Hand-over after the visit to the machining cell customer.

They load round parts into lathes and grinders, and their open grippers clog with swarf and coolant. They need a sealed three-jaw pneumatic parallel gripper that centres the part, gripping from outside or inside. Volume is 1,000 a year.

**Performance**
- Stroke 4 mm per jaw.
- Opening grip at 6 bar, by air alone: 366 N for the three jaws together.
- Payload 1.7 kg by friction, at 6 bar.
- Opening and closing each within 0.1 s, with fingers of up to 50 g.
- With the air off, the jaws must go to open by themselves.
- At rest each jaw must bear 300 N on its finger: along the gripper's axis or sideways at 27 mm beyond the jaw's end, and along the axis at 40 mm to one side.

**Surroundings**
- IP65. Clean purge air at 0.5 bar is available at the worst stations.
- Regreasing without dismantling.
- Supply air 4 to 8 bar from the machine's own 5/2 valve.

**Room**
- Within a 75 mm circle with the jaws open, at most 60 mm high, and under 420 g without fingers.

**It must fit what they have**
- Mounting: three M4 threads on a 44 mm circle, or M3 screws from the front. Two 3 mm H8 dowel holes, 45 mm apart, on a line through the centre parallel to the port side.
- Air: two M5 ports on one side, 12 mm apart and 9 mm above the mounting face. Alternatively two M3 ports in the mounting face, 15 mm apart and 20 mm from the centre toward the port side, each with a 3 x 1.5 O-ring.
- Fingers: two M3 threads at 7 mm pitch, with 5 mm H8 seats for centring sleeves.
- Proximity switches: T-slots 5.5 mm wide at the mouth, 6.8 mm inside and 5.5 mm deep. They must tell open from closed. Switch brackets use two M3 holes, 12 mm apart.

---

**What the jaws have to carry**

Two load cases rule the design. In gripping, the drive must give 366 N at 6 bar. At rest, a jaw carries 300 N on a long finger: 300 x 0.027 = 8 N m in pitch or yaw, and 300 x 0.040 = 12 N m in roll. The second case sets the guides.

The jaws must also centre the part, so they have to move in step.

**One piston or three**

A small cylinder behind each jaw would save the linkage. A 17 mm bore gives 227 mm² x 0.6 N/mm² = 136 N at 6 bar, against the 122 N that each jaw needs. But nothing would keep the jaws in step, so the part wouldn't be centred.

So one piston on the centre line lifts a three-armed wedge. Each arm has a T-shaped hook that runs in a sloping slot in its jaw, and so drives that jaw both ways.

**The slope and the bore**

The hooks slope 40 degrees from the centre line, so 5.0 mm of piston travel gives 5.0 x tan 40 = 4.2 mm at the jaw. Play takes 0.2 and leaves the 4 mm asked for.

A 32 mm bore gives 804 mm² x 0.6 N/mm² = 482 N at 6 bar. With friction of 0.12 at the hooks and guides, the jaws get 1/tan(40 + 6.8) - 0.12 = 0.82 of that, about 395 N. At 45 degrees the factor falls to 0.67, and 320 N is too little. At 30 degrees the force is ample, but the piston needs 2.3 mm more travel, and the body grows with it.

A 30 mm bore gives only 424 x 0.82 = 348 N. A 35 mm bore runs into the customer's base ports: their O-ring seats come within 18.4 mm of the axis, and a cover for that bore would leave no wall. With 32 there is 1.4 mm. Two smaller pistons in tandem would add a piston, its stroke and a second wall, about 18 mm, and pass the 60 mm height.

**Jaw guides that can be sealed**

Round jaws are the easiest to seal, but they can't resist roll. Sharp-cornered jaws resist it well, but a rubber lip doesn't follow a sharp corner. I take 14 mm square with 5 mm corners.

The guides need length more than anything else. The wedge chamber is therefore only 21.5 mm across, just enough to pass the 21 mm wedge, and the top cap's thread is kept to M25. An open jaw then has 10.6 mm of roof to bear on. With 300 N at radius 59 toward the mounting face, the inner end presses on the roof with 300 x (59 - 23.2) / 10.6 = 1.0 kN, and the guide's outer end takes 1.3 kN. A pull the other way is harder, as the jaw's slot leaves only 5.7 mm of the floor's flat to bear on, besides the corners. I estimate peak pressures of 80 to 130 MPa, still to be tested.

The jaws are 16MnCr5, milled, case-hardened and ground. They slide directly in the hard-anodised housing with 0.02 mm of play, and are sorted by size to keep it. The hooks have 0.1 mm of play in their slots, so the guides alone take the moments.

**The housing in one piece**

Separate cylinder and guide blocks would need screws and a seal between them, and the corners between the jaws already hold the mounting screws. So the housing is one piece of 6061-T6, with an integral wall between cylinder and wedge chamber. It weighs about 180 g; in steel it would pass 500 g and break the mass limit alone.

At 1,000 a year it is turned from both ends, then milled from the top, the base and five sides. An extrusion would give neither the radial guides nor the stepped bore. Wrought bar also takes a sound hard coat, which a porous casting doesn't. The coat is 25 µm, and the guides are cut larger to allow for it.

Three scallops between the jaws leave ledges at 33 mm, where M3 screws go in from the front. M4 threads come up the same holes from below.

**Air off: the spring**

A compression spring under the piston opens the jaws. It has 2.2 mm wire, 24 mm outside diameter and 2.5 active coils, which makes 9.2 N/mm. Free length is 29.5 mm, so it gives 11 x 9.2 = 101 N open and 16 x 9.2 = 147 N closed. It works against closing, and that is the price of this function.

**Piston, wedge and stops**

The piston is turned from aluminium and hard anodised. An M4 screw joins it to the wedge's 8.94 mm rod. Closing at 8 bar pulls on that screw with at most 593 - 101 = 492 N; tightened to 2 N m it clamps with about 2 / (0.2 x 0.004) = 2.5 kN.

The piston stops on the boss of the dividing wall and on the rim of the base cover. Three jaws with 50 g fingers weigh about 240 g and move at an estimated 0.1 m/s, which is about 1.2 mJ, so I fit no buffers.

**Air paths, seals and switches**

Each M5 port meets an upright channel from its base port, so hose or plate can feed it. Cross drillings of 1.6 mm lead on to the cylinder, and M2 grub screws shut their outer ends. A stroke needs 804 x 5.0 = 4.0 cm³ at 7 bar absolute, or 28 cm³ of free air; such a drilling passes roughly 2 litres a second.

Each jaw has a moulded NBR ring that seals and wipes. The wedge chamber breathes through a vented M3 plug, whose port can take the purge air. A second M3 port takes grease.

There are no cables inside. A bought ring magnet in the piston moves from 19 to 14 mm above the mounting face, and the switches read it from three slots. The O-rings, plugs, screw and bonded washer are also bought.

**Putting it together**

1. Plug the channels and fit the rod and jaw seals.
2. Push the jaws in, and leave them 2.7 mm beyond open, where their seals hold them.
3. Push the wedge down from the top. Its hooks land on the slots' lips and draw the jaws home.
4. From below, fit the piston with its magnet and seal, then the screw on its washer, the spring and the base cover.
5. Grease the wedge, screw the top cap in, then fit the grease and vent plugs.

Both covers are greased, and one pin spanner takes them out again. The spring still pushes with about 50 N when the base cover's thread lets go, so the service instructions must say to shut off and vent the air and hold that cover down.

**Check against the brief**

- Stroke: met, 4 mm after play.
- Opening grip of 366 N: to be tested. The sum gives 395 N before seal drag and finger tilt; the spring's help comes on top.
- Payload: to be tested with the customer's fingers. Outside grip is weakest with the jaws closed: (445 - 147) x 0.82 = 244 N, and at a finger friction of 0.15 that holds 37 N against a weight of 17 N, before finger tilt and seal drag. At 4 bar hardly any reserve is left, so a pressure switch on the air supply must keep the loader from picking up the full payload below 6 bar.
- Supply of 4 to 8 bar: to be tested. At 4 bar the closing air gives 297 N against the spring's 147 N.
- Opening and closing time: to be tested.
- Air off: the spring opens the jaws; to be tested against seal drag. As an inside grip it gives only about 80 N near the open end, too little for the full payload. An outside grip lets go altogether. Either way the part can fall on someone, so the cell needs a guard whose door stays locked while the gripper holds a part.
- Jaw loads: to be tested. Roll is the weak direction, since each flat is only 4 mm wide, and play allows about 0.3 degrees each way.
- Room: met, 65.4 mm across with the jaws open and 51 mm high.
- Mass: about 370 g, to be confirmed by weighing.
- IP65: to be tested, with the vent fitted and with purge air.
- Regreasing: met, through the grease port.
- Mounting, air, finger and switch interfaces: met in place and nominal size, with M4 on 44 mm, dowel holes 45 mm apart, M5 ports 12 mm apart and 9 mm up, base ports 15 mm apart and 20 mm out, finger threads at 7 mm, slots of 5.5, 6.8 and 5.5 mm, and bracket holes 12 mm apart. H8 isn't shown yet. The coat narrows the 3 mm dowel holes by 0.025 mm, so they must be masked or reamed larger, and the drawings must give H8 for them and for the 5 mm sleeve seats.
- Telling open from closed: to be tested, with 5 mm of magnet travel between the two.
- Volume of 1,000 a year: met, as the metal parts we make, other than the coiled spring, are cut from bar; only the jaw seal needs a mould.

Two trade-offs remain. The guides have no liners, so a worn guide means a new housing. The switch slots have an open end only at the base, so a switch that can't be dropped in from the side has to go in before mounting.

The locked guard and the pressure switch belong to the customer's cell, not to the gripper, so the instructions packed with each gripper must require both, with the switch set to 6 bar. The customer has yet to agree to them. Both hold up the gripper's release: it shouldn't carry a part until they are fitted and working.

design.py (build123d, millimetres) builds the pieces and their assembly, and ends with product, the parts list, where each made piece names the folder of its shop programs. Its other words: bodies: what moves as one, the first standing still; joins: how the copies of a body hold; joints: a tree, each at 0 in the pose drawn; stops: copies that meet at the end of a range; couples: gears, screws, belts and cables; springs: their two ends; order: each copy with the way it comes from, and how far; show: about six seconds of the product at work; stands: false if it is held, hung or bolted down; mounted: what a wall, door or bench holds; yearly: how many are made in a year; spec: the ratings, loads, sizes and flows of such a product; aside: pushed off its place meanwhile; drives: what moves each axis; tools: tool points with their payload.

FILE: design.py
"""Sealed three-jaw pneumatic gripper, size 35, with opening spring; drawn at rest, jaws open."""

import math

from build123d import *


# Directions about the centre line
JAW_ANGLES = (-90, 30, 150)
SCALLOP_ANGLES = tuple(a + 60 for a in JAW_ANGLES)
PORT_ANGLE, GREASE_ANGLE = SCALLOP_ANGLES[0], SCALLOP_ANGLES[2]

# Shop sizes
COARSE = {2: 0.4, 3: 0.5, 4: 0.7, 5: 0.8}  # ISO 261 pitches
FINE = 0.5  # DIN 13-3 pitch of both covers' threads
COAT = 0.025  # hard anodising of housing and piston; half of it grows outward, so it narrows a bore by this much
THREAD_PLAY = 0.08  # the covers' threads are cut so much under size, for the coat
DRILL_POINT = 140
BLEND = 0.2  # on the housing's outside edges
BREAK = 0.2  # at the mouths of holes
LEAD = 0.3  # lead-in of fits
SEAL_LEAD = (0.4, 1.1)  # across and along: 20 degrees, from a mouth that is wider than the base cover's O-ring

# Housing, outside
BODY_D, BODY_H = 58, 51
JAW_FLAT, PORT_FLAT = 26.5, 26
LEDGE_Z = 33
SCALLOP_R, SCALLOP_CENTRE, SCALLOP_FOOT = 27.5, 45, 0.5
SPOT_D, SPOT_FLOOR, SPOT_FOOT, SPOT_EDGE = 8, 16.9, 0.4, 0.15  # spot faces of the vent and grease ports
VENT_M, VENT_THREAD = 3, 3.8  # the tap's lead leaves a run-out in which the plug tightens flush, depth

# Mounting face: 3 x M4 on PCD 44, two ISO 2338 dowels of 3
MOUNT_PCD, MOUNT_M, MOUNT_THREAD = 44, 4, 10  # thread from below
MOUNT_CBORE_D, MOUNT_CBORE_DEPTH = 5.9, 3.2  # for ISO 4762 M3
DOWEL_D, DOWEL_PITCH, DOWEL_DEPTH, DOWEL_DRILL = 3, 45, 6, (2.8, 7)

SLOT_W, SLOT_TOP, SLOT_LIP = 5.5, 28, 2
SLOT_INNER_W, SLOT_DEPTH = 6.8, 5.5  # square inside corners, as the T-slot cutter leaves them
BRACKET_M, BRACKET_PITCH, BRACKET_Z, BRACKET_THREAD, BRACKET_DEPTH = 3, 12, 17, 4.5, 6  # depths

# Air: M5 ports in front, M3 ports with seats for 3 x 1.5 O-rings underneath
PORT_M, PORT_PITCH, PORT_Z, PORT_THREAD, PORT_DEPTH = 5, 12, 9, 5, 7.8  # depths
CHANNEL_M, CHANNEL_PITCH, CHANNEL_OUT, CHANNEL_THREAD = 3, 15, 20, 4
CHANNEL_SEAT_D, CHANNEL_SEAT_DEPTH = 6, 1.2
OPEN_FEED_Z, CLOSE_FEED_Z = 3.8, 25.3
FEED_M, FEED_THREAD, FEED_DEPTH = 2, 4, 13  # depths
CHANNELS = (  # side, height of the upright channel, height of its cross drilling
    (-CHANNEL_PITCH / 2, PORT_Z + 2, OPEN_FEED_Z),
    (CHANNEL_PITCH / 2, CLOSE_FEED_Z + 1, CLOSE_FEED_Z),
)

# Jaws
JAW_Z, JAW_W, JAW_CORNER, JAW_EDGE = 39, 14, 5, 0.3
JAW_SHUT, JAW_STROKE = 28, 4  # radius of the end face, closed
JAW_OPEN = JAW_SHUT + JAW_STROKE
LOST_MOTION = 0.2  # what the play of hook and guide takes of the wedge's travel
JAW_TRAVEL = JAW_STROKE + LOST_MOTION
JAW_L, MITRE_GAP = 26, 0.2
JAW_TAPER, JAW_TAPER_L = 10, 4  # leads the inner end through its seal
STEP_L, STEP_Z, LIP_LEAD = 2.5, 3, 0.4  # a step lays the slot's lips bare, so that the hook can land on them from above
FINGER_M, FINGER_PITCH, FINGER_THREAD, FINGER_DEPTH = 3, 7, 6.5, 8  # depths
SLEEVE_D, SLEEVE_DEPTH = 5, 1.3
GUIDE_PLAY = 0.02  # in the anodised guide; the jaws are sorted by size to keep it
GUIDE_W, GUIDE_END = JAW_W + GUIDE_PLAY + COAT, 7.5  # before anodising; the guides end in the wedge chamber
MOUTH_W, MOUTH_DEPTH = 17.5, 1
GLAND_W, GLAND_L = 19, 2  # groove of the jaw seal

# Wedge and the jaws' T-slots
SLOPE = 40  # from the centre line
STROKE = JAW_TRAVEL / math.tan(math.radians(SLOPE))
HEAD_D, HEAD_H, HEAD_Z, ARM_FILLET = 21, 6.3, 37.2, 3.5  # the head's rim cuts each hook to a tip, which finds its slot
HOOK_FOOT, HOOK_W, HOOK_T = 13.1, 7.5, 2.6  # the slope's plane meets that of the head's underside at HOOK_FOOT
WEB_T, GROOVE_W, NECK_W, LIP_T = 3.3, 2.6, 4.3, 2.2  # the lips run in two grooves behind the hook, clear of their roots
HOOK_PLAY, HOOK_SIDE_PLAY = 0.1, 0.5  # the three hooks run free, and the guides alone take the jaws' moments
# Grooves and T-slots have the square inside corners of the stock cutters

# Cylinder, dividing wall and wedge chamber
BORE_D, BORE_TOP = 32, 25
CROWN_D, CROWN_TOP, BOSS_D = 31.8, 26.5, 15  # air room round the rod boss
ROD_BORE, ROD_D = 9, 8.94
ROD_GROOVE_D, ROD_GROOVE_Z, ROD_GROOVE_W = 11.4, 28, 2
CHAMBER_D, CHAMBER_FLOOR = 21.5, 31.7  # only just passes the wedge's head, and leaves the guides their length
RELIEF_W, RELIEF_OVER = 1.1, 0.2  # thread and grinding reliefs

# Piston, from the edge of its skirt
PISTON_D, PISTON_H = 31.9, 7.4
PISTON_GROOVE_D, PISTON_GROOVE_Z, PISTON_GROOVE_W = 28.45, 3.9, 2.5  # a light squeeze, and the ring clears the cover's thread
MAGNET_D, MAGNET_BORE, MAGNET_H, GLUE_GAP = 29, 25, 2.5, 0.1
MAGNET_Z, POCKET_DEPTH = 0.2, 3.9  # low in the skirt, the magnet travels about the height of the bracket holes
PILOT_DEPTH, SCREW_M, SCREW_L, SCREW_HOLE = 1.5, 4, 10, 4.3
SCREW_KEY, SCREW_HEAD = 3, (7, 4)  # ISO 4762
WASHER_D, WASHER_BORE, WASHER_T = 7, 4.5, 1
PISTON_Z = BORE_TOP - PISTON_H  # open: its top meets the rod boss
ROD_L = HEAD_Z - (BORE_TOP - PILOT_DEPTH)
ROD_NECK_D, ROD_THREAD, ROD_DRILL = 8.4, 8.5, 10.5
POCKET_Z = PISTON_Z + POCKET_DEPTH
WASHER_Z = POCKET_Z - WASHER_T

# Top cap: its head lies above the guides, and presses its O-ring down on the floor of its seat
CAP_D, CAP_PLAY = 32, 0.1
CAP_M, CAP_H, CAP_HEAD, CAP_NECK_D, CAP_NECK_W = 25, 4.8, 1.5, 24.2, RELIEF_W  # the smallest thread that has room for the spanner holes
CAP_REBATE_D, CAP_REBATE_H = 29.2, 0.75
CAP_RECESS, THREAD_CHAMFER = 5.7, 0.35
PIN_D, PIN_PITCH, PIN_DEPTH = 3, 20, 2  # one pin spanner fits both covers, depth

# Base cover, in the housing's heights
COVER_M, COVER_THREAD_Z, COVER_CONE, COVER_SEAL_BORE = 33, 6.3, 30, 33.2
COVER_Z, COVER_TOP = 0.2, PISTON_Z - STROKE  # its rim stops the piston
COVER_LAND_D, COVER_GROOVE_D, COVER_GROOVE_Z, COVER_GROOVE_W = 33.1, 31.3, 1.3, 1.5
GALLERY_D, GALLERY_Z, AIR_HOLE_D, AIR_HOLE_Z, AIR_HOLES = 30, 3.4, 2, 5.1, 4
CUP_D, CUP_Z, SPRING_SEAT_D, SPRING_Z = 27, 4, 24.5, 3

# Spring, ends closed and ground: 101 N open, 147 N closed, and then 3.6 short of solid
SPRING_D, SPRING_WIRE, SPRING_COILS, SPRING_FREE = 24, 2.2, 2.5, 29.5
SPRING_L = POCKET_Z - SPRING_Z

# Jaw seal, a U-ring with a wiper: (out from the jaw's side, out from the housing's flat)
LIP_SQUEEZE = 0.1
SEAL_NOSE = ((-LIP_SQUEEZE, -0.45), (0.9, -0.2), (1.6, -0.8))
SEAL_FOOT = ((1.6, -1), (2.5, -1), (2.5, -1.7), (2.75, -2.3), (2.75, -2.6), (2.4, -2.9), (2, -2.9), (1.6, -1.8), (0.9, -1.8), (0.5, -2.9))
SEAL_LIPS = ((0.15, -2.9), (-LIP_SQUEEZE, -2.6), (-LIP_SQUEEZE, -2.35), (0.3, -1.6), (0.3, -1.1), (-LIP_SQUEEZE, -0.7))

# O-rings (bore, cord) and plugs (thread, length, key)
PISTON_RING, ROD_RING, CAP_RING, COVER_RING = (28, 2), (9, 1.5), (29, 1), (31, 1.2)
FEED_PLUG, PORT_PLUG = (2, 3, 0.9), (3, 3, 1.5)  # ISO 4026, lengths
BASE_PLUG, BASE_PLUG_HEAD = (3, 1.8, 1.5), (5.5, 1)  # its head seals in the port's seat and keeps its tip below the feed
VENT_BORE = 1  # the sintered filter in it is not drawn

ON_FLOOR = (Align.CENTER, Align.CENTER, Align.MIN)
HANGING = (Align.CENTER, Align.CENTER, Align.MAX)


def polar(angle, out, side=0, z=0):
    """The point that lies out along a direction, and to its side."""
    c, s = math.cos(math.radians(angle)), math.sin(math.radians(angle))
    return (out * c - side * s, out * s + side * c, z)


def side_plane(angle, out):
    """An upright plane that faces along a direction: x to the right, y up."""
    return Plane(polar(angle, out), x_dir=polar(angle, 0, 1), z_dir=polar(angle, 1))


def slope_plane(angle, out, z):
    """Square to a hook's slope through a point of its face: x out of that face, z up the slope."""
    c, s = math.cos(math.radians(SLOPE)), math.sin(math.radians(SLOPE))
    return Plane(polar(angle, out, 0, z), x_dir=polar(angle, c, 0, s), z_dir=polar(angle, -s, 0, c))


def corner(width):
    """Corner radius of an outline that runs parallel to the jaw's."""
    return JAW_CORNER + (width - JAW_W) / 2


def tap_drill(m):
    return m - COARSE[m]


def point(d):
    """Length of a drill's point."""
    return d / 2 / math.tan(math.radians(DRILL_POINT / 2))


def cone_length(d):
    """Length of the cover's seat cone, from a diameter down to the bore."""
    return (d - BORE_D) / 2 / math.tan(math.radians(COVER_CONE))


def half_section(outline):
    """A sketch to revolve about z, from (diameter, z) corners."""
    with BuildSketch(Plane.XZ) as section:
        with BuildLine():
            Polyline(*[(d / 2, z) for d, z in outline], close=True)
        make_face()
    return section.sketch


def hole(*steps, mouth=0, flat=False):
    """The room of a stepped hole below z = 0, from (diameter, depth) steps; it ends in the drill's point."""
    d = steps[0][0]
    outline, top = [(0, 0)] + ([(d + 2 * mouth, 0)] if mouth else []), mouth
    for d, depth in steps:
        outline += [(d, -top), (d, -depth)]
        top = depth
    with BuildPart() as room:
        revolve(half_section(outline + [(0, -top - (0 if flat else point(d)))]), Axis.Z)
    return room.part


def tapped(m, thread, depth):
    return hole((m, thread), (tap_drill(m), depth))


# Turned outlines, as (diameter, z)
COVER_RELIEF_D, CAP_RELIEF_D = COVER_M + RELIEF_OVER, CAP_M + RELIEF_OVER
COVER_RELIEF_TOP = COVER_TOP - cone_length(COVER_RELIEF_D)
CAP_SEAT_Z, CAP_FLOOR = BODY_H - CAP_HEAD, BODY_H - CAP_RECESS
HOUSING_INSIDE = [
    (0, 0), (COVER_SEAL_BORE + 2 * SEAL_LEAD[0], 0), (COVER_SEAL_BORE, SEAL_LEAD[1]), (COVER_SEAL_BORE, COVER_THREAD_Z - LEAD), (COVER_M, COVER_THREAD_Z - LEAD / 2),
    (COVER_M, COVER_RELIEF_TOP - RELIEF_W), (COVER_RELIEF_D, COVER_RELIEF_TOP - RELIEF_W), (COVER_RELIEF_D, COVER_RELIEF_TOP),
    (BORE_D, COVER_TOP), (BORE_D, BORE_TOP), (CROWN_D, BORE_TOP), (CROWN_D, CROWN_TOP), (BOSS_D, CROWN_TOP), (BOSS_D, BORE_TOP),
    (ROD_BORE + 2 * LEAD, BORE_TOP), (ROD_BORE, BORE_TOP + LEAD),
    (ROD_BORE, ROD_GROOVE_Z), (ROD_GROOVE_D, ROD_GROOVE_Z), (ROD_GROOVE_D, ROD_GROOVE_Z + ROD_GROOVE_W), (ROD_BORE, ROD_GROOVE_Z + ROD_GROOVE_W),
    (ROD_BORE, CHAMBER_FLOOR - LEAD), (ROD_BORE + 2 * LEAD, CHAMBER_FLOOR), (CHAMBER_D, CHAMBER_FLOOR), (CHAMBER_D, CAP_FLOOR - LEAD),
    (CHAMBER_D + 2 * LEAD, CAP_FLOOR), (CAP_RELIEF_D, CAP_FLOOR), (CAP_RELIEF_D, CAP_FLOOR + RELIEF_W), (CAP_M, CAP_FLOOR + RELIEF_W),
    (CAP_M, CAP_SEAT_Z - LEAD), (CAP_M + 2 * LEAD, CAP_SEAT_Z), (CAP_D, CAP_SEAT_Z), (CAP_D, BODY_H - BREAK / 2), (CAP_D + BREAK, BODY_H), (0, BODY_H),
]


def cutter(d, corner_r):
    """The room that a bull mill leaves, standing on z = 0."""
    with BuildPart() as room:
        Cylinder(d / 2, BODY_H, align=ON_FLOOR)
        fillet(room.edges().sort_by(Axis.Z)[0], corner_r)
    return room.part


def make_housing():
    with BuildPart() as housing:
        with BuildSketch():
            Circle(BODY_D / 2)
            for angle, flat in [(a, JAW_FLAT) for a in JAW_ANGLES] + [(PORT_ANGLE, PORT_FLAT)]:
                with PolarLocations(flat, 1, angle):
                    Rectangle(BODY_D, BODY_D, align=(Align.MIN, Align.CENTER), mode=Mode.SUBTRACT)
        extrude(amount=BODY_H)
        with Locations(*[polar(a, SCALLOP_CENTRE, 0, LEDGE_Z) for a in SCALLOP_ANGLES]):
            add(cutter(2 * SCALLOP_R, SCALLOP_FOOT), mode=Mode.SUBTRACT)
        foot = housing.faces().filter_by(GeomType.TORUS).edges().filter_by(GeomType.CIRCLE)
        lower_uprights = housing.edges().filter_by(Axis.Z).filter_by_position(Axis.Z, 0, LEDGE_Z)
        fillet(housing.edges() - foot - lower_uprights, BLEND)

        # Cylinder, rod guide, wedge chamber and the seats of both covers
        revolve(half_section(HOUSING_INSIDE), Axis.Z, mode=Mode.SUBTRACT)

        for angle in JAW_ANGLES:
            flat, before = side_plane(angle, JAW_FLAT), housing.part
            # Jaw guide, its mouth, the seal's groove and the lead-in behind it
            for width, start, end in ((GUIDE_W, 0, JAW_FLAT - GUIDE_END), (MOUTH_W, 0, MOUTH_DEPTH), (GLAND_W, MOUTH_DEPTH, MOUTH_DEPTH + GLAND_L)):
                with BuildSketch(flat.offset(-start)):
                    with Locations((0, JAW_Z)):
                        RectangleRounded(width, width, corner(width))
                extrude(amount=start - end, mode=Mode.SUBTRACT)
            with BuildSketch(flat.offset(-MOUTH_DEPTH - GLAND_L)):
                with Locations((0, JAW_Z)):
                    RectangleRounded(GUIDE_W + 2 * LEAD, GUIDE_W + 2 * LEAD, corner(GUIDE_W + 2 * LEAD))
            extrude(amount=-2 * LEAD, taper=45, mode=Mode.SUBTRACT)
            # Sensor slot, open at the base
            for width, start in ((SLOT_W, 0), (SLOT_INNER_W, SLOT_LIP)):
                with BuildSketch(flat.offset(-start)):
                    SlotCenterToCenter(2 * SLOT_TOP - SLOT_W, width, rotation=90)
                extrude(amount=start - SLOT_DEPTH, mode=Mode.SUBTRACT)
            mouths = new_edges(before, combined=housing.part).filter_by(lambda e: abs(flat.to_local_coords(e.position_at(0.5)).Z) < 1e-4)
            fillet(mouths, BLEND)
            with Locations(flat * Pos(0, BRACKET_Z)), GridLocations(BRACKET_PITCH, 0, 2, 1):
                add(tapped(BRACKET_M, BRACKET_THREAD, BRACKET_DEPTH), mode=Mode.SUBTRACT)

        # Mounting holes: counterbored from the ledges, tapped from below
        with Locations(*[polar(a, MOUNT_PCD / 2, 0, LEDGE_Z) for a in SCALLOP_ANGLES]):
            add(hole((MOUNT_CBORE_D, MOUNT_CBORE_DEPTH), (tap_drill(MOUNT_M), LEDGE_Z - MOUNT_THREAD), (MOUNT_M, LEDGE_Z), mouth=BREAK / 2, flat=True), mode=Mode.SUBTRACT)
        base = Plane((0, 0, 0), x_dir=polar(PORT_ANGLE, 0, 1), z_dir=(0, 0, -1))
        with Locations(base), GridLocations(DOWEL_PITCH, 0, 2, 1):
            add(hole((DOWEL_D, DOWEL_DEPTH), DOWEL_DRILL, mouth=LEAD), mode=Mode.SUBTRACT)

        # Air: each front port meets a channel from the base, and a cross drilling leads on to the cylinder
        front = side_plane(PORT_ANGLE, PORT_FLAT)
        with Locations(front * Pos(0, PORT_Z)), GridLocations(PORT_PITCH, 0, 2, 1):
            add(tapped(PORT_M, PORT_THREAD, PORT_DEPTH), mode=Mode.SUBTRACT)
        for side, height, feed_z in CHANNELS:
            with Locations(base * Pos(side, CHANNEL_OUT)):
                add(hole((CHANNEL_SEAT_D, CHANNEL_SEAT_DEPTH), (CHANNEL_M, CHANNEL_THREAD), (tap_drill(CHANNEL_M), height)), mode=Mode.SUBTRACT)
            with Locations(front * Pos(side, feed_z)):
                add(tapped(FEED_M, FEED_THREAD, FEED_DEPTH), mode=Mode.SUBTRACT)

        # Vent and grease ports into the wedge chamber
        for angle in (PORT_ANGLE, GREASE_ANGLE):
            spot, before = side_plane(angle, SPOT_FLOOR) * Pos(0, JAW_Z), housing.part
            with Locations(spot):
                add(cutter(SPOT_D, SPOT_FOOT), mode=Mode.SUBTRACT)
            fillet(new_edges(before, combined=housing.part).filter_by(GeomType.BSPLINE), SPOT_EDGE)
            with Locations(spot):
                add(tapped(VENT_M, VENT_THREAD, SPOT_FLOOR - CHAMBER_D / 2 + 1), mode=Mode.SUBTRACT)
    return housing.part


# The jaw's origin is the middle of its end face, +x outward. A point of its slot's floor, and the corners of its mitred inner end:
SLOT_FLOOR = (HOOK_FOOT - JAW_OPEN, HEAD_Z - JAW_Z)
SLOT_H, JAW_FACE = HOOK_T + HOOK_PLAY, HOOK_T + HOOK_PLAY + LIP_T
MITRE_APEX = MITRE_GAP / math.sin(math.radians(60)) - (JAW_OPEN - JAW_TRAVEL)


def mitre(side):
    """Where the mitre lies along the jaw, so far from its middle."""
    return MITRE_APEX + abs(side) / math.tan(math.radians(60))


def make_jaw():
    with BuildPart() as jaw:
        with BuildSketch(Plane.YZ):
            RectangleRounded(JAW_W, JAW_W, JAW_CORNER)
        extrude(amount=JAW_TAPER_L - JAW_L)
        extrude(jaw.faces().sort_by(Axis.X)[0], amount=JAW_TAPER_L, taper=JAW_TAPER)
        fillet(jaw.faces().sort_by(Axis.X)[-1].edges(), JAW_EDGE)
        # Mitres, so that the three jaws can meet
        with BuildSketch():
            Polygon((MITRE_APEX, 0), (mitre(JAW_W), -JAW_W), (1, -JAW_W), (1, JAW_W), (mitre(JAW_W), JAW_W), align=None)
        extrude(amount=JAW_W, both=True, mode=Mode.INTERSECT)
        # Sloping inner face, and the T-slot for the wedge's hook
        with BuildSketch(slope_plane(0, *SLOT_FLOOR)):
            Rectangle(SLOT_H, HOOK_W + HOOK_SIDE_PLAY, align=(Align.MAX, Align.CENTER))
            Rectangle(JAW_FACE, NECK_W, align=(Align.MAX, Align.CENTER))
            with Locations((-JAW_FACE, 0)):
                Rectangle(JAW_W, 2 * JAW_W, align=(Align.MAX, Align.CENTER))
        extrude(amount=JAW_L, both=True, mode=Mode.SUBTRACT)
        # The hook's way in: the step over the lips, and a lead-in between their tips
        with Locations((STEP_L - JAW_L, 0, STEP_Z)):
            Box(JAW_L, JAW_W, JAW_W, align=(Align.MAX, Align.CENTER, Align.MIN), mode=Mode.SUBTRACT)
        with BuildSketch():
            with Locations((-JAW_L, 0)):
                RegularPolygon(NECK_W / 2 + LIP_LEAD, 4)
        extrude(amount=JAW_W, both=True, mode=Mode.SUBTRACT)
        # Finger threads with their sleeve seats
        with Locations(Plane.YZ), GridLocations(0, FINGER_PITCH, 1, 2):
            add(hole((SLEEVE_D, SLEEVE_DEPTH), (FINGER_M, FINGER_THREAD), (tap_drill(FINGER_M), FINGER_DEPTH), mouth=BREAK / 2), mode=Mode.SUBTRACT)
    return jaw.part


ROD_LEAD = (0.3, 0.8)  # across and along, for the rod seal


def make_wedge():
    """Origin under the head, on the rod's axis."""
    with BuildPart() as wedge:
        with BuildSketch() as arms:
            with PolarLocations(0, 3, JAW_ANGLES[0]):
                Rectangle(HEAD_D, HOOK_W, align=(Align.MIN, Align.CENTER))
            fillet(arms.vertices().sort_by_distance((0, 0, 0))[:3], ARM_FILLET)
            Circle(HEAD_D / 2, mode=Mode.INTERSECT)
        extrude(amount=HEAD_H)
        # Slope and two grooves leave a chamfered hook on each arm
        for angle in JAW_ANGLES:
            with BuildSketch(slope_plane(angle, HOOK_FOOT, 0)) as waste:
                with Locations((-HOOK_T - GROOVE_W, 0)):
                    Rectangle(2 * HEAD_H, HEAD_D, align=(Align.MIN, Align.CENTER))
                Rectangle(HOOK_T, HOOK_W, align=(Align.MAX, Align.CENTER), mode=Mode.SUBTRACT)
                chamfer(waste.face().inner_wires()[0].vertices(), LEAD)
                Rectangle(HOOK_T + GROOVE_W, WEB_T, align=(Align.MAX, Align.CENTER), mode=Mode.SUBTRACT)
            extrude(amount=2 * HEAD_H, both=True, mode=Mode.SUBTRACT)
        rod = [(0, 0), (ROD_NECK_D, 0), (ROD_NECK_D, -RELIEF_W), (ROD_D, -RELIEF_W), (ROD_D, ROD_LEAD[1] - ROD_L), (ROD_D - 2 * ROD_LEAD[0], -ROD_L), (0, -ROD_L)]
        revolve(half_section(rod), Axis.Z)
        with Locations(Plane((0, 0, -ROD_L), z_dir=(0, 0, -1))):
            add(tapped(SCREW_M, ROD_THREAD, ROD_DRILL), mode=Mode.SUBTRACT)
    return wedge.part


RECESS_D, RECESS_DEPTH = MAGNET_D + GLUE_GAP, MAGNET_Z + MAGNET_H


def make_piston():
    """Origin in the edge of its skirt."""
    groove_top = PISTON_GROOVE_Z + PISTON_GROOVE_W
    with BuildPart() as piston:
        revolve(half_section([
            (0, 0), (PISTON_D - 2 * LEAD, 0), (PISTON_D, LEAD),
            (PISTON_D, PISTON_GROOVE_Z), (PISTON_GROOVE_D, PISTON_GROOVE_Z), (PISTON_GROOVE_D, groove_top), (PISTON_D, groove_top),
            (PISTON_D, PISTON_H - LEAD), (PISTON_D - 2 * LEAD, PISTON_H), (0, PISTON_H),
        ]), Axis.Z)
        # Pilot for the rod, and the screw's hole
        with Locations((0, 0, PISTON_H)):
            add(hole((ROD_BORE, PILOT_DEPTH), (SCREW_HOLE, PISTON_H), mouth=LEAD), mode=Mode.SUBTRACT)
        # Recess for the magnet, and the spring's pocket behind it
        with Locations(Plane((0, 0, 0), z_dir=(0, 0, -1))):
            add(hole((RECESS_D, RECESS_DEPTH), mouth=LEAD, flat=True), mode=Mode.SUBTRACT)
        with Locations(Plane((0, 0, RECESS_DEPTH), z_dir=(0, 0, -1))):
            add(hole((SPRING_SEAT_D, POCKET_DEPTH - RECESS_DEPTH), mouth=LEAD, flat=True), mode=Mode.SUBTRACT)
    return piston.part


def make_top_cap():
    """Origin in its outer face."""
    head, rebate, neck = CAP_D - CAP_PLAY, CAP_REBATE_H - CAP_HEAD, -CAP_HEAD - CAP_NECK_W
    with BuildPart() as cap:
        revolve(half_section([
            (0, 0), (head - BREAK, 0), (head, -BREAK / 2), (head, rebate + BREAK), (head - 2 * BREAK, rebate), (CAP_REBATE_D, rebate), (CAP_REBATE_D, -CAP_HEAD),
            (CAP_NECK_D, -CAP_HEAD), (CAP_NECK_D, neck), (CAP_M, neck), (CAP_M, THREAD_CHAMFER - CAP_H), (CAP_M - 2 * THREAD_CHAMFER, -CAP_H), (0, -CAP_H),
        ]), Axis.Z)
        with PolarLocations(PIN_PITCH / 2, 2):
            add(hole((PIN_D, PIN_DEPTH), mouth=BREAK, flat=True), mode=Mode.SUBTRACT)
    return cap.part


def make_base_cover():
    """A cup for the spring; its origin lies in the mounting face."""
    groove_top = COVER_GROOVE_Z + COVER_GROOVE_W
    with BuildPart() as cover:
        revolve(half_section([
            (0, COVER_Z), (COVER_LAND_D - 2 * BREAK, COVER_Z), (COVER_LAND_D, COVER_Z + BREAK),
            (COVER_LAND_D, COVER_GROOVE_Z), (COVER_GROOVE_D, COVER_GROOVE_Z), (COVER_GROOVE_D, groove_top), (COVER_LAND_D, groove_top),
            (COVER_LAND_D, GALLERY_Z), (GALLERY_D, GALLERY_Z), (GALLERY_D, COVER_THREAD_Z), (COVER_M, COVER_THREAD_Z),
            (COVER_M, COVER_TOP - cone_length(COVER_M)), (BORE_D, COVER_TOP), (CUP_D + 2 * LEAD, COVER_TOP), (CUP_D, COVER_TOP - LEAD),
            (CUP_D, CUP_Z), (SPRING_SEAT_D + 2 * LEAD, CUP_Z), (SPRING_SEAT_D, CUP_Z - LEAD), (SPRING_SEAT_D, SPRING_Z), (0, SPRING_Z),
        ]), Axis.Z)
        # Air holes from the gallery into the cup
        with Locations(*[side_plane(360 * k / AIR_HOLES, GALLERY_D / 2) * Pos(0, AIR_HOLE_Z) for k in range(AIR_HOLES)]):
            Hole(AIR_HOLE_D / 2, (GALLERY_D - SPRING_SEAT_D) / 2)
        with Locations(Plane((0, 0, COVER_Z), x_dir=(1, 0, 0), z_dir=(0, 0, -1))), PolarLocations(PIN_PITCH / 2, 2):
            add(hole((PIN_D, PIN_DEPTH), mouth=BREAK, flat=True), mode=Mode.SUBTRACT)
    return cover.part


def make_jaw_seal():
    """Seal and wiper in one ring; origin in the housing's flat, z outward."""
    with BuildPart() as seal:
        with BuildSketch(mode=Mode.PRIVATE) as jaw:
            RectangleRounded(JAW_W, JAW_W, JAW_CORNER)
        with BuildSketch(Plane((JAW_W / 2, 0, 0), x_dir=(1, 0, 0), z_dir=(0, -1, 0))):
            with BuildLine():
                ThreePointArc(*SEAL_NOSE)
                Polyline(SEAL_NOSE[-1], *SEAL_FOOT, *SEAL_LIPS, SEAL_NOSE[0])
            make_face()
        sweep(path=jaw.sketch.wire())
    return seal.part


def make_spring():
    with BuildPart() as spring:
        with BuildSketch():
            Circle(SPRING_D / 2)
            Circle(SPRING_D / 2 - SPRING_WIRE, mode=Mode.SUBTRACT)
        extrude(amount=SPRING_L)
    return spring.part


# Bought parts
def make_ring(d, bore, height):
    with BuildPart() as ring:
        Cylinder(d / 2, height, align=ON_FLOOR)
        Hole(bore / 2)
    return ring.part


def make_o_ring(bore, cord):
    with BuildPart() as ring:
        Torus((bore + cord) / 2, cord / 2)
    return ring.part


def make_plug(m, length, key, vent=0):
    with BuildPart() as plug:
        Cylinder(m / 2, length, align=HANGING)
        chamfer(plug.edges().filter_by(GeomType.CIRCLE), COARSE[m] / 2)
        with BuildSketch():
            RegularPolygon(key / 2, 6, major_radius=False)
        extrude(amount=-0.4 * length, mode=Mode.SUBTRACT)
        if vent:
            Hole(vent / 2)
    return plug.part


def make_screw(m, length, key, head_d, head_h):
    """A socket screw; origin under its head."""
    with BuildPart() as screw:
        Cylinder(head_d / 2, head_h, align=ON_FLOOR)
        Cylinder(m / 2, length, align=HANGING)
        ends = screw.edges().filter_by(GeomType.CIRCLE).sort_by(Axis.Z)
        chamfer([ends[0], ends[-1]], COARSE[m] / 2)
        with BuildSketch(Plane.XY.offset(head_h)):
            RegularPolygon(key / 2, 6, major_radius=False)
        extrude(amount=-0.8 * key, mode=Mode.SUBTRACT)
    return screw.part


if __name__ == "__main__":
    jaw, jaw_seal, feed_plug, base_plug = make_jaw(), make_jaw_seal(), make_plug(*FEED_PLUG), make_screw(*BASE_PLUG, *BASE_PLUG_HEAD)
    DOWN = Rot(180, 0, 0)
    assembly = Compound(children=[
        Location() * make_housing(),  # Housing-1
        *[Location(polar(a, JAW_OPEN, 0, JAW_Z), a) * jaw for a in JAW_ANGLES],  # Jaw
        *[side_plane(a, JAW_FLAT).location * Pos(0, JAW_Z) * jaw_seal for a in JAW_ANGLES],  # Jaw seal
        Location((0, 0, HEAD_Z)) * make_wedge(),  # Wedge-1
        Location((0, 0, ROD_GROOVE_Z + ROD_GROOVE_W / 2)) * make_o_ring(*ROD_RING),  # Rod seal-1
        Location((0, 0, PISTON_Z)) * make_piston(),  # Piston-1
        Location((0, 0, PISTON_Z + PISTON_GROOVE_Z + PISTON_GROOVE_W / 2)) * make_o_ring(*PISTON_RING),  # Piston seal-1
        Location((0, 0, PISTON_Z + MAGNET_Z)) * make_ring(MAGNET_D, MAGNET_BORE, MAGNET_H),  # Magnet-1
        Location((0, 0, WASHER_Z)) * make_ring(WASHER_D, WASHER_BORE, WASHER_T),  # Sealing washer-1
        Location((0, 0, WASHER_Z)) * DOWN * make_screw(SCREW_M, SCREW_L, SCREW_KEY, *SCREW_HEAD),  # Piston screw-1
        Location((0, 0, SPRING_Z)) * make_spring(),  # Spring-1
        Location() * make_base_cover(),  # Base cover-1
        Location((0, 0, COVER_GROOVE_Z + COVER_GROOVE_W / 2)) * make_o_ring(*COVER_RING),  # Base cover seal-1
        Location((0, 0, BODY_H), PORT_ANGLE) * make_top_cap(),  # Top cap-1
        Location((0, 0, CAP_SEAT_Z + CAP_REBATE_H / 2)) * make_o_ring(*CAP_RING),  # Top cap seal-1
        *[side_plane(PORT_ANGLE, PORT_FLAT).location * Pos(side, z) * feed_plug for side, _, z in CHANNELS],  # Channel plug
        *[Location(polar(PORT_ANGLE, CHANNEL_OUT, side, CHANNEL_SEAT_DEPTH)) * DOWN * base_plug for side, _, _ in CHANNELS],  # Base port plug
        side_plane(PORT_ANGLE, SPOT_FLOOR).location * Pos(0, JAW_Z) * make_plug(*PORT_PLUG, VENT_BORE),  # Vent plug-1
        side_plane(GREASE_ANGLE, SPOT_FLOOR).location * Pos(0, JAW_Z) * make_plug(*PORT_PLUG),  # Grease plug-1
    ])


def thread(male, d, start, end):
    return [{"male": male, "d": d, "pitch": FINE, "from": [0, 0, start], "to": [0, 0, end]}]


def o_ring(size):
    return {"bought": "ORING {}x{}".format(*size), "material": "rubber NBR"}


def plug(size):
    return {"bought": "ISO4026 M{}x{}".format(*size), "material": "stainless steel 304", "finish": "stainless steel"}


JAWS = [(f"jaw {k}", f"Jaw-{k}", a) for k, a in enumerate(JAW_ANGLES, 1)]
UP, BELOW = [0, 0, 1], [0, 0, -1]
# The hooks' tips pass the jaws' steps and land on their lips when the jaws stand 2 to 3.4 beyond their open place
DRAWN_OUT = 2.7
SEALED = ["Channel plug-1", "Channel plug-2", "Grease plug-1", "Vent plug-1"]

product = {
    "name": "Sealed three-jaw pneumatic gripper, size 35, with opening spring",
    "yearly": 1000,
    "pieces": {
        "Housing": {"folder": "housing", "material": "aluminium 6061-T6", "finish": "anodised aluminium",
                    "threads": thread(False, COVER_M, COVER_THREAD_Z, COVER_RELIEF_TOP - RELIEF_W) + thread(False, CAP_M, CAP_SEAT_Z, CAP_FLOOR + RELIEF_W)},
        "Jaw": {"folder": "jaw", "material": "case-hardening steel 16MnCr5", "finish": "blackened steel"},
        "Jaw seal": {"folder": "jaw_seal", "material": "rubber NBR", "finish": "#858585 rubber"},
        "Wedge": {"folder": "wedge", "material": "case-hardening steel 16MnCr5", "finish": "steel"},
        "Piston": {"folder": "piston", "material": "aluminium 6061-T6", "finish": "hard anodised aluminium"},
        "Top cap": {"folder": "top_cap", "material": "stainless steel 303", "finish": "stainless steel", "threads": thread(True, CAP_M, -CAP_H, -CAP_HEAD - CAP_NECK_W)},
        "Base cover": {"folder": "base_cover", "material": "stainless steel 303", "finish": "stainless steel", "threads": thread(True, COVER_M, COVER_TOP, COVER_THREAD_Z)},
        "Spring": {"folder": "spring", "material": "spring steel", "finish": "phosphated steel"},
        "Rod seal": o_ring(ROD_RING),
        "Piston seal": o_ring(PISTON_RING),
        "Base cover seal": o_ring(COVER_RING),
        "Top cap seal": o_ring(CAP_RING),
        "Magnet": {"bought": f"bonded NdFeB ring magnet {MAGNET_D} x {MAGNET_BORE} x {MAGNET_H}", "material": "bonded NdFeB", "finish": "dark grey plastic", "grams": 2.5},
        "Sealing washer": {"bought": f"bonded sealing washer M4, {WASHER_BORE} x {WASHER_D} x {WASHER_T}, steel with NBR lip", "finish": "zinc steel", "grams": 0.2},
        "Piston screw": {"bought": f"ISO4762 M{SCREW_M}x{SCREW_L}"},
        "Channel plug": plug(FEED_PLUG),
        "Base port plug": {"bought": "low-head blanking screw M3 with NBR seal under the head", "material": "stainless steel 304", "finish": "stainless steel", "grams": 0.2,
                           "threads": [{"male": True, "d": CHANNEL_M, "pitch": COARSE[CHANNEL_M], "from": [0, 0, 0], "to": [0, 0, -BASE_PLUG[1]]}]},
        "Grease plug": plug(PORT_PLUG),
        "Vent plug": {"bought": "vented socket set screw M3x3 with sintered filter", "material": "stainless steel 304", "finish": "stainless steel", "grams": 0.1,
                      "threads": [{"male": True, "d": VENT_M, "pitch": COARSE[VENT_M], "from": [0, 0, 0], "to": [0, 0, -PORT_PLUG[1]]}]},
    },
    "bodies": {
        "housing": ["Housing-1"],
        "piston": ["Piston-1", "Piston seal-1", "Magnet-1", "Sealing washer-1", "Piston screw-1", "Wedge-1"],
        **{name: [copy] for name, copy, _ in JAWS},
    },
    # The magnet is bonded, the piston screw (2 N m) has medium threadlocker, and the four grub screws a dry, low-strength thread sealant.
    # Both covers go in greased, and come out again for service: the base cover with 10 N m on its cone, the top cap with 4 N m on its shoulder.
    "joins": [["Magnet-1", "Piston-1", "glue"], ["Piston screw-1", "Wedge-1", "glue"], *[[copy, "Housing-1", "glue"] for copy in SEALED]],
    "joints": [
        {"name": "piston", "type": "slide", "on": "housing", "moves": "piston", "at": [0, 0, PISTON_Z], "axis": UP, "range": [-STROKE, 0]},
        *[{"name": name, "type": "slide", "on": "housing", "moves": name, "at": polar(a, JAW_FLAT, 0, JAW_Z), "axis": polar(a, 1), "range": [-JAW_TRAVEL, 0]} for name, _, a in JAWS],
    ],
    "stops": [{"joint": "piston", "at": 0, "between": ["Piston-1", "Housing-1"]}, {"joint": "piston", "at": -STROKE, "between": ["Piston-1", "Base cover-1"]}],
    "couples": [{"follows": name, "drive": "piston", "ratio": JAW_TRAVEL / STROKE, "between": [copy, "Wedge-1"]} for name, copy, _ in JAWS],
    "springs": [{"copy": "Spring-1", "from": ["housing", [0, 0, SPRING_Z]], "to": ["piston", [0, 0, POCKET_Z]]}],
    # Supply: air at 4 to 8 bar from the machine's 5/2 valve. The left port feeds under the piston and opens, the right port closes.
    # With the air dumped the spring opens the jaws. No wire or board is inside: switches in the T-slots read the magnet.
    # The drive is rated for opening by air alone, at 6 and 8 bar in 38 ms; closing gives 445 and 593 N less the spring, in 85 ms
    "drives": [{"joint": "piston", "by": ["Housing-1", "Piston-1"], "rated": 482, "peak": 643, "speed": 125, "brake": False}],
    "tools": [{"on": "Jaw-1", "at": polar(JAW_ANGLES[0], JAW_OPEN, 0, JAW_Z), "payload_kg": 1.7}],
    "order": [
        {"put": ["Housing-1"]},
        {"put": ["Channel plug-1", "Channel plug-2"], "from": polar(PORT_ANGLE, 1), "travel": 10},
        {"put": ["Base port plug-1", "Base port plug-2"], "from": BELOW, "travel": 10},
        {"put": ["Rod seal-1"], "from": UP, "travel": 30},
        *[{"put": [f"Jaw seal-{k}"], "from": polar(a, 1), "travel": 10} for k, a in enumerate(JAW_ANGLES, 1)],
        *[{"put": [copy], "from": polar(a, 1), "travel": 30} for _, copy, a in JAWS],
        # The seals hold the jaws where they were left. One straight push on the wedge: its hooks land on the lips and draw each jaw home
        {"put": ["Wedge-1"], "from": UP, "travel": 35, "aside": {copy: polar(a, DRAWN_OUT) for _, copy, a in JAWS}},
        {"group": "piston", "steps": [{"put": ["Piston-1"]}, {"put": ["Magnet-1"], "from": BELOW, "travel": 10}, {"put": ["Piston seal-1"], "from": UP, "travel": 10}]},
        {"put": ["@piston"], "from": BELOW, "travel": 35},
        {"group": "screw", "steps": [{"put": ["Piston screw-1"]}, {"put": ["Sealing washer-1"], "from": UP, "travel": 15}]},
        {"put": ["@screw"], "from": BELOW, "travel": 35},
        {"put": ["Spring-1"], "from": BELOW, "travel": 30},
        {"group": "cover", "steps": [{"put": ["Base cover-1"]}, {"put": ["Base cover seal-1"], "from": BELOW, "travel": 10}]},
        {"put": ["@cover"], "from": BELOW, "travel": 30},
        {"group": "cap", "steps": [{"put": ["Top cap-1"]}, {"put": ["Top cap seal-1"], "from": BELOW, "travel": 10}]},
        {"put": ["@cap"], "from": UP, "travel": 15},
        {"put": ["Grease plug-1"], "from": polar(GREASE_ANGLE, 1), "travel": 20},
        {"put": ["Vent plug-1"], "from": polar(PORT_ANGLE, 1), "travel": 20},
    ],
    "show": [{"move": {"piston": z}, "seconds": s} for z, s in ((-STROKE, 1.5), (0, 1.2), (-STROKE, 1), (0, 0.8), (-STROKE, 0.8), (0, 0.7))],
    "stands": False,
    "mounted": ["Housing-1"],
    "spec": {
        "size": [None, None, BODY_H], "grams": 370, "ip": 65,
        "mates": [["Housing-1", f"PCD {MOUNT_PCD}"], ["Housing-1", f"M{MOUNT_M}"], ["Housing-1", f"M{PORT_M}"], ["Jaw-1", f"M{FINGER_M}"]],
        # 366 N is the grip of the three jaws together, 122 N each, opening at 6 bar
        "work": [{"drive": "piston", "by": "fluid", "out": "jaw 1", "travel": JAW_STROKE, "newtons": 366, "rated": 482}],
        # A jaw's rated 300 N, on the finger levers that give its rated moments of 8, 8 and 12 N m
        "loads": [
            {"in": "Housing-1", "bar": 8},
            {"on": "Jaw-1", "newtons": 300, "way": BELOW, "at": polar(JAW_ANGLES[0], JAW_OPEN + 27, 0, JAW_Z)},
            {"on": "Jaw-2", "newtons": 300, "way": polar(JAW_ANGLES[1], 0, 1), "at": polar(JAW_ANGLES[1], JAW_OPEN + 27, 0, JAW_Z)},
            {"on": "Jaw-3", "newtons": 300, "way": BELOW, "at": polar(JAW_ANGLES[2], JAW_OPEN, 40, JAW_Z)},
        ],
        "flows": [
            {"of": "air", "bar": 8, "in": polar(PORT_ANGLE, PORT_FLAT - 3, -PORT_PITCH / 2, PORT_Z), "out": polar(PORT_ANGLE, BORE_D / 2 - 2, 0, PISTON_Z - 2), "bore": 1.2},
            {"of": "air", "bar": 8, "in": polar(PORT_ANGLE, PORT_FLAT - 3, PORT_PITCH / 2, PORT_Z), "out": polar(PORT_ANGLE, BORE_D / 2 - 4, 0, (BORE_TOP + CROWN_TOP) / 2), "bore": 1.2},
        ],
    },
}
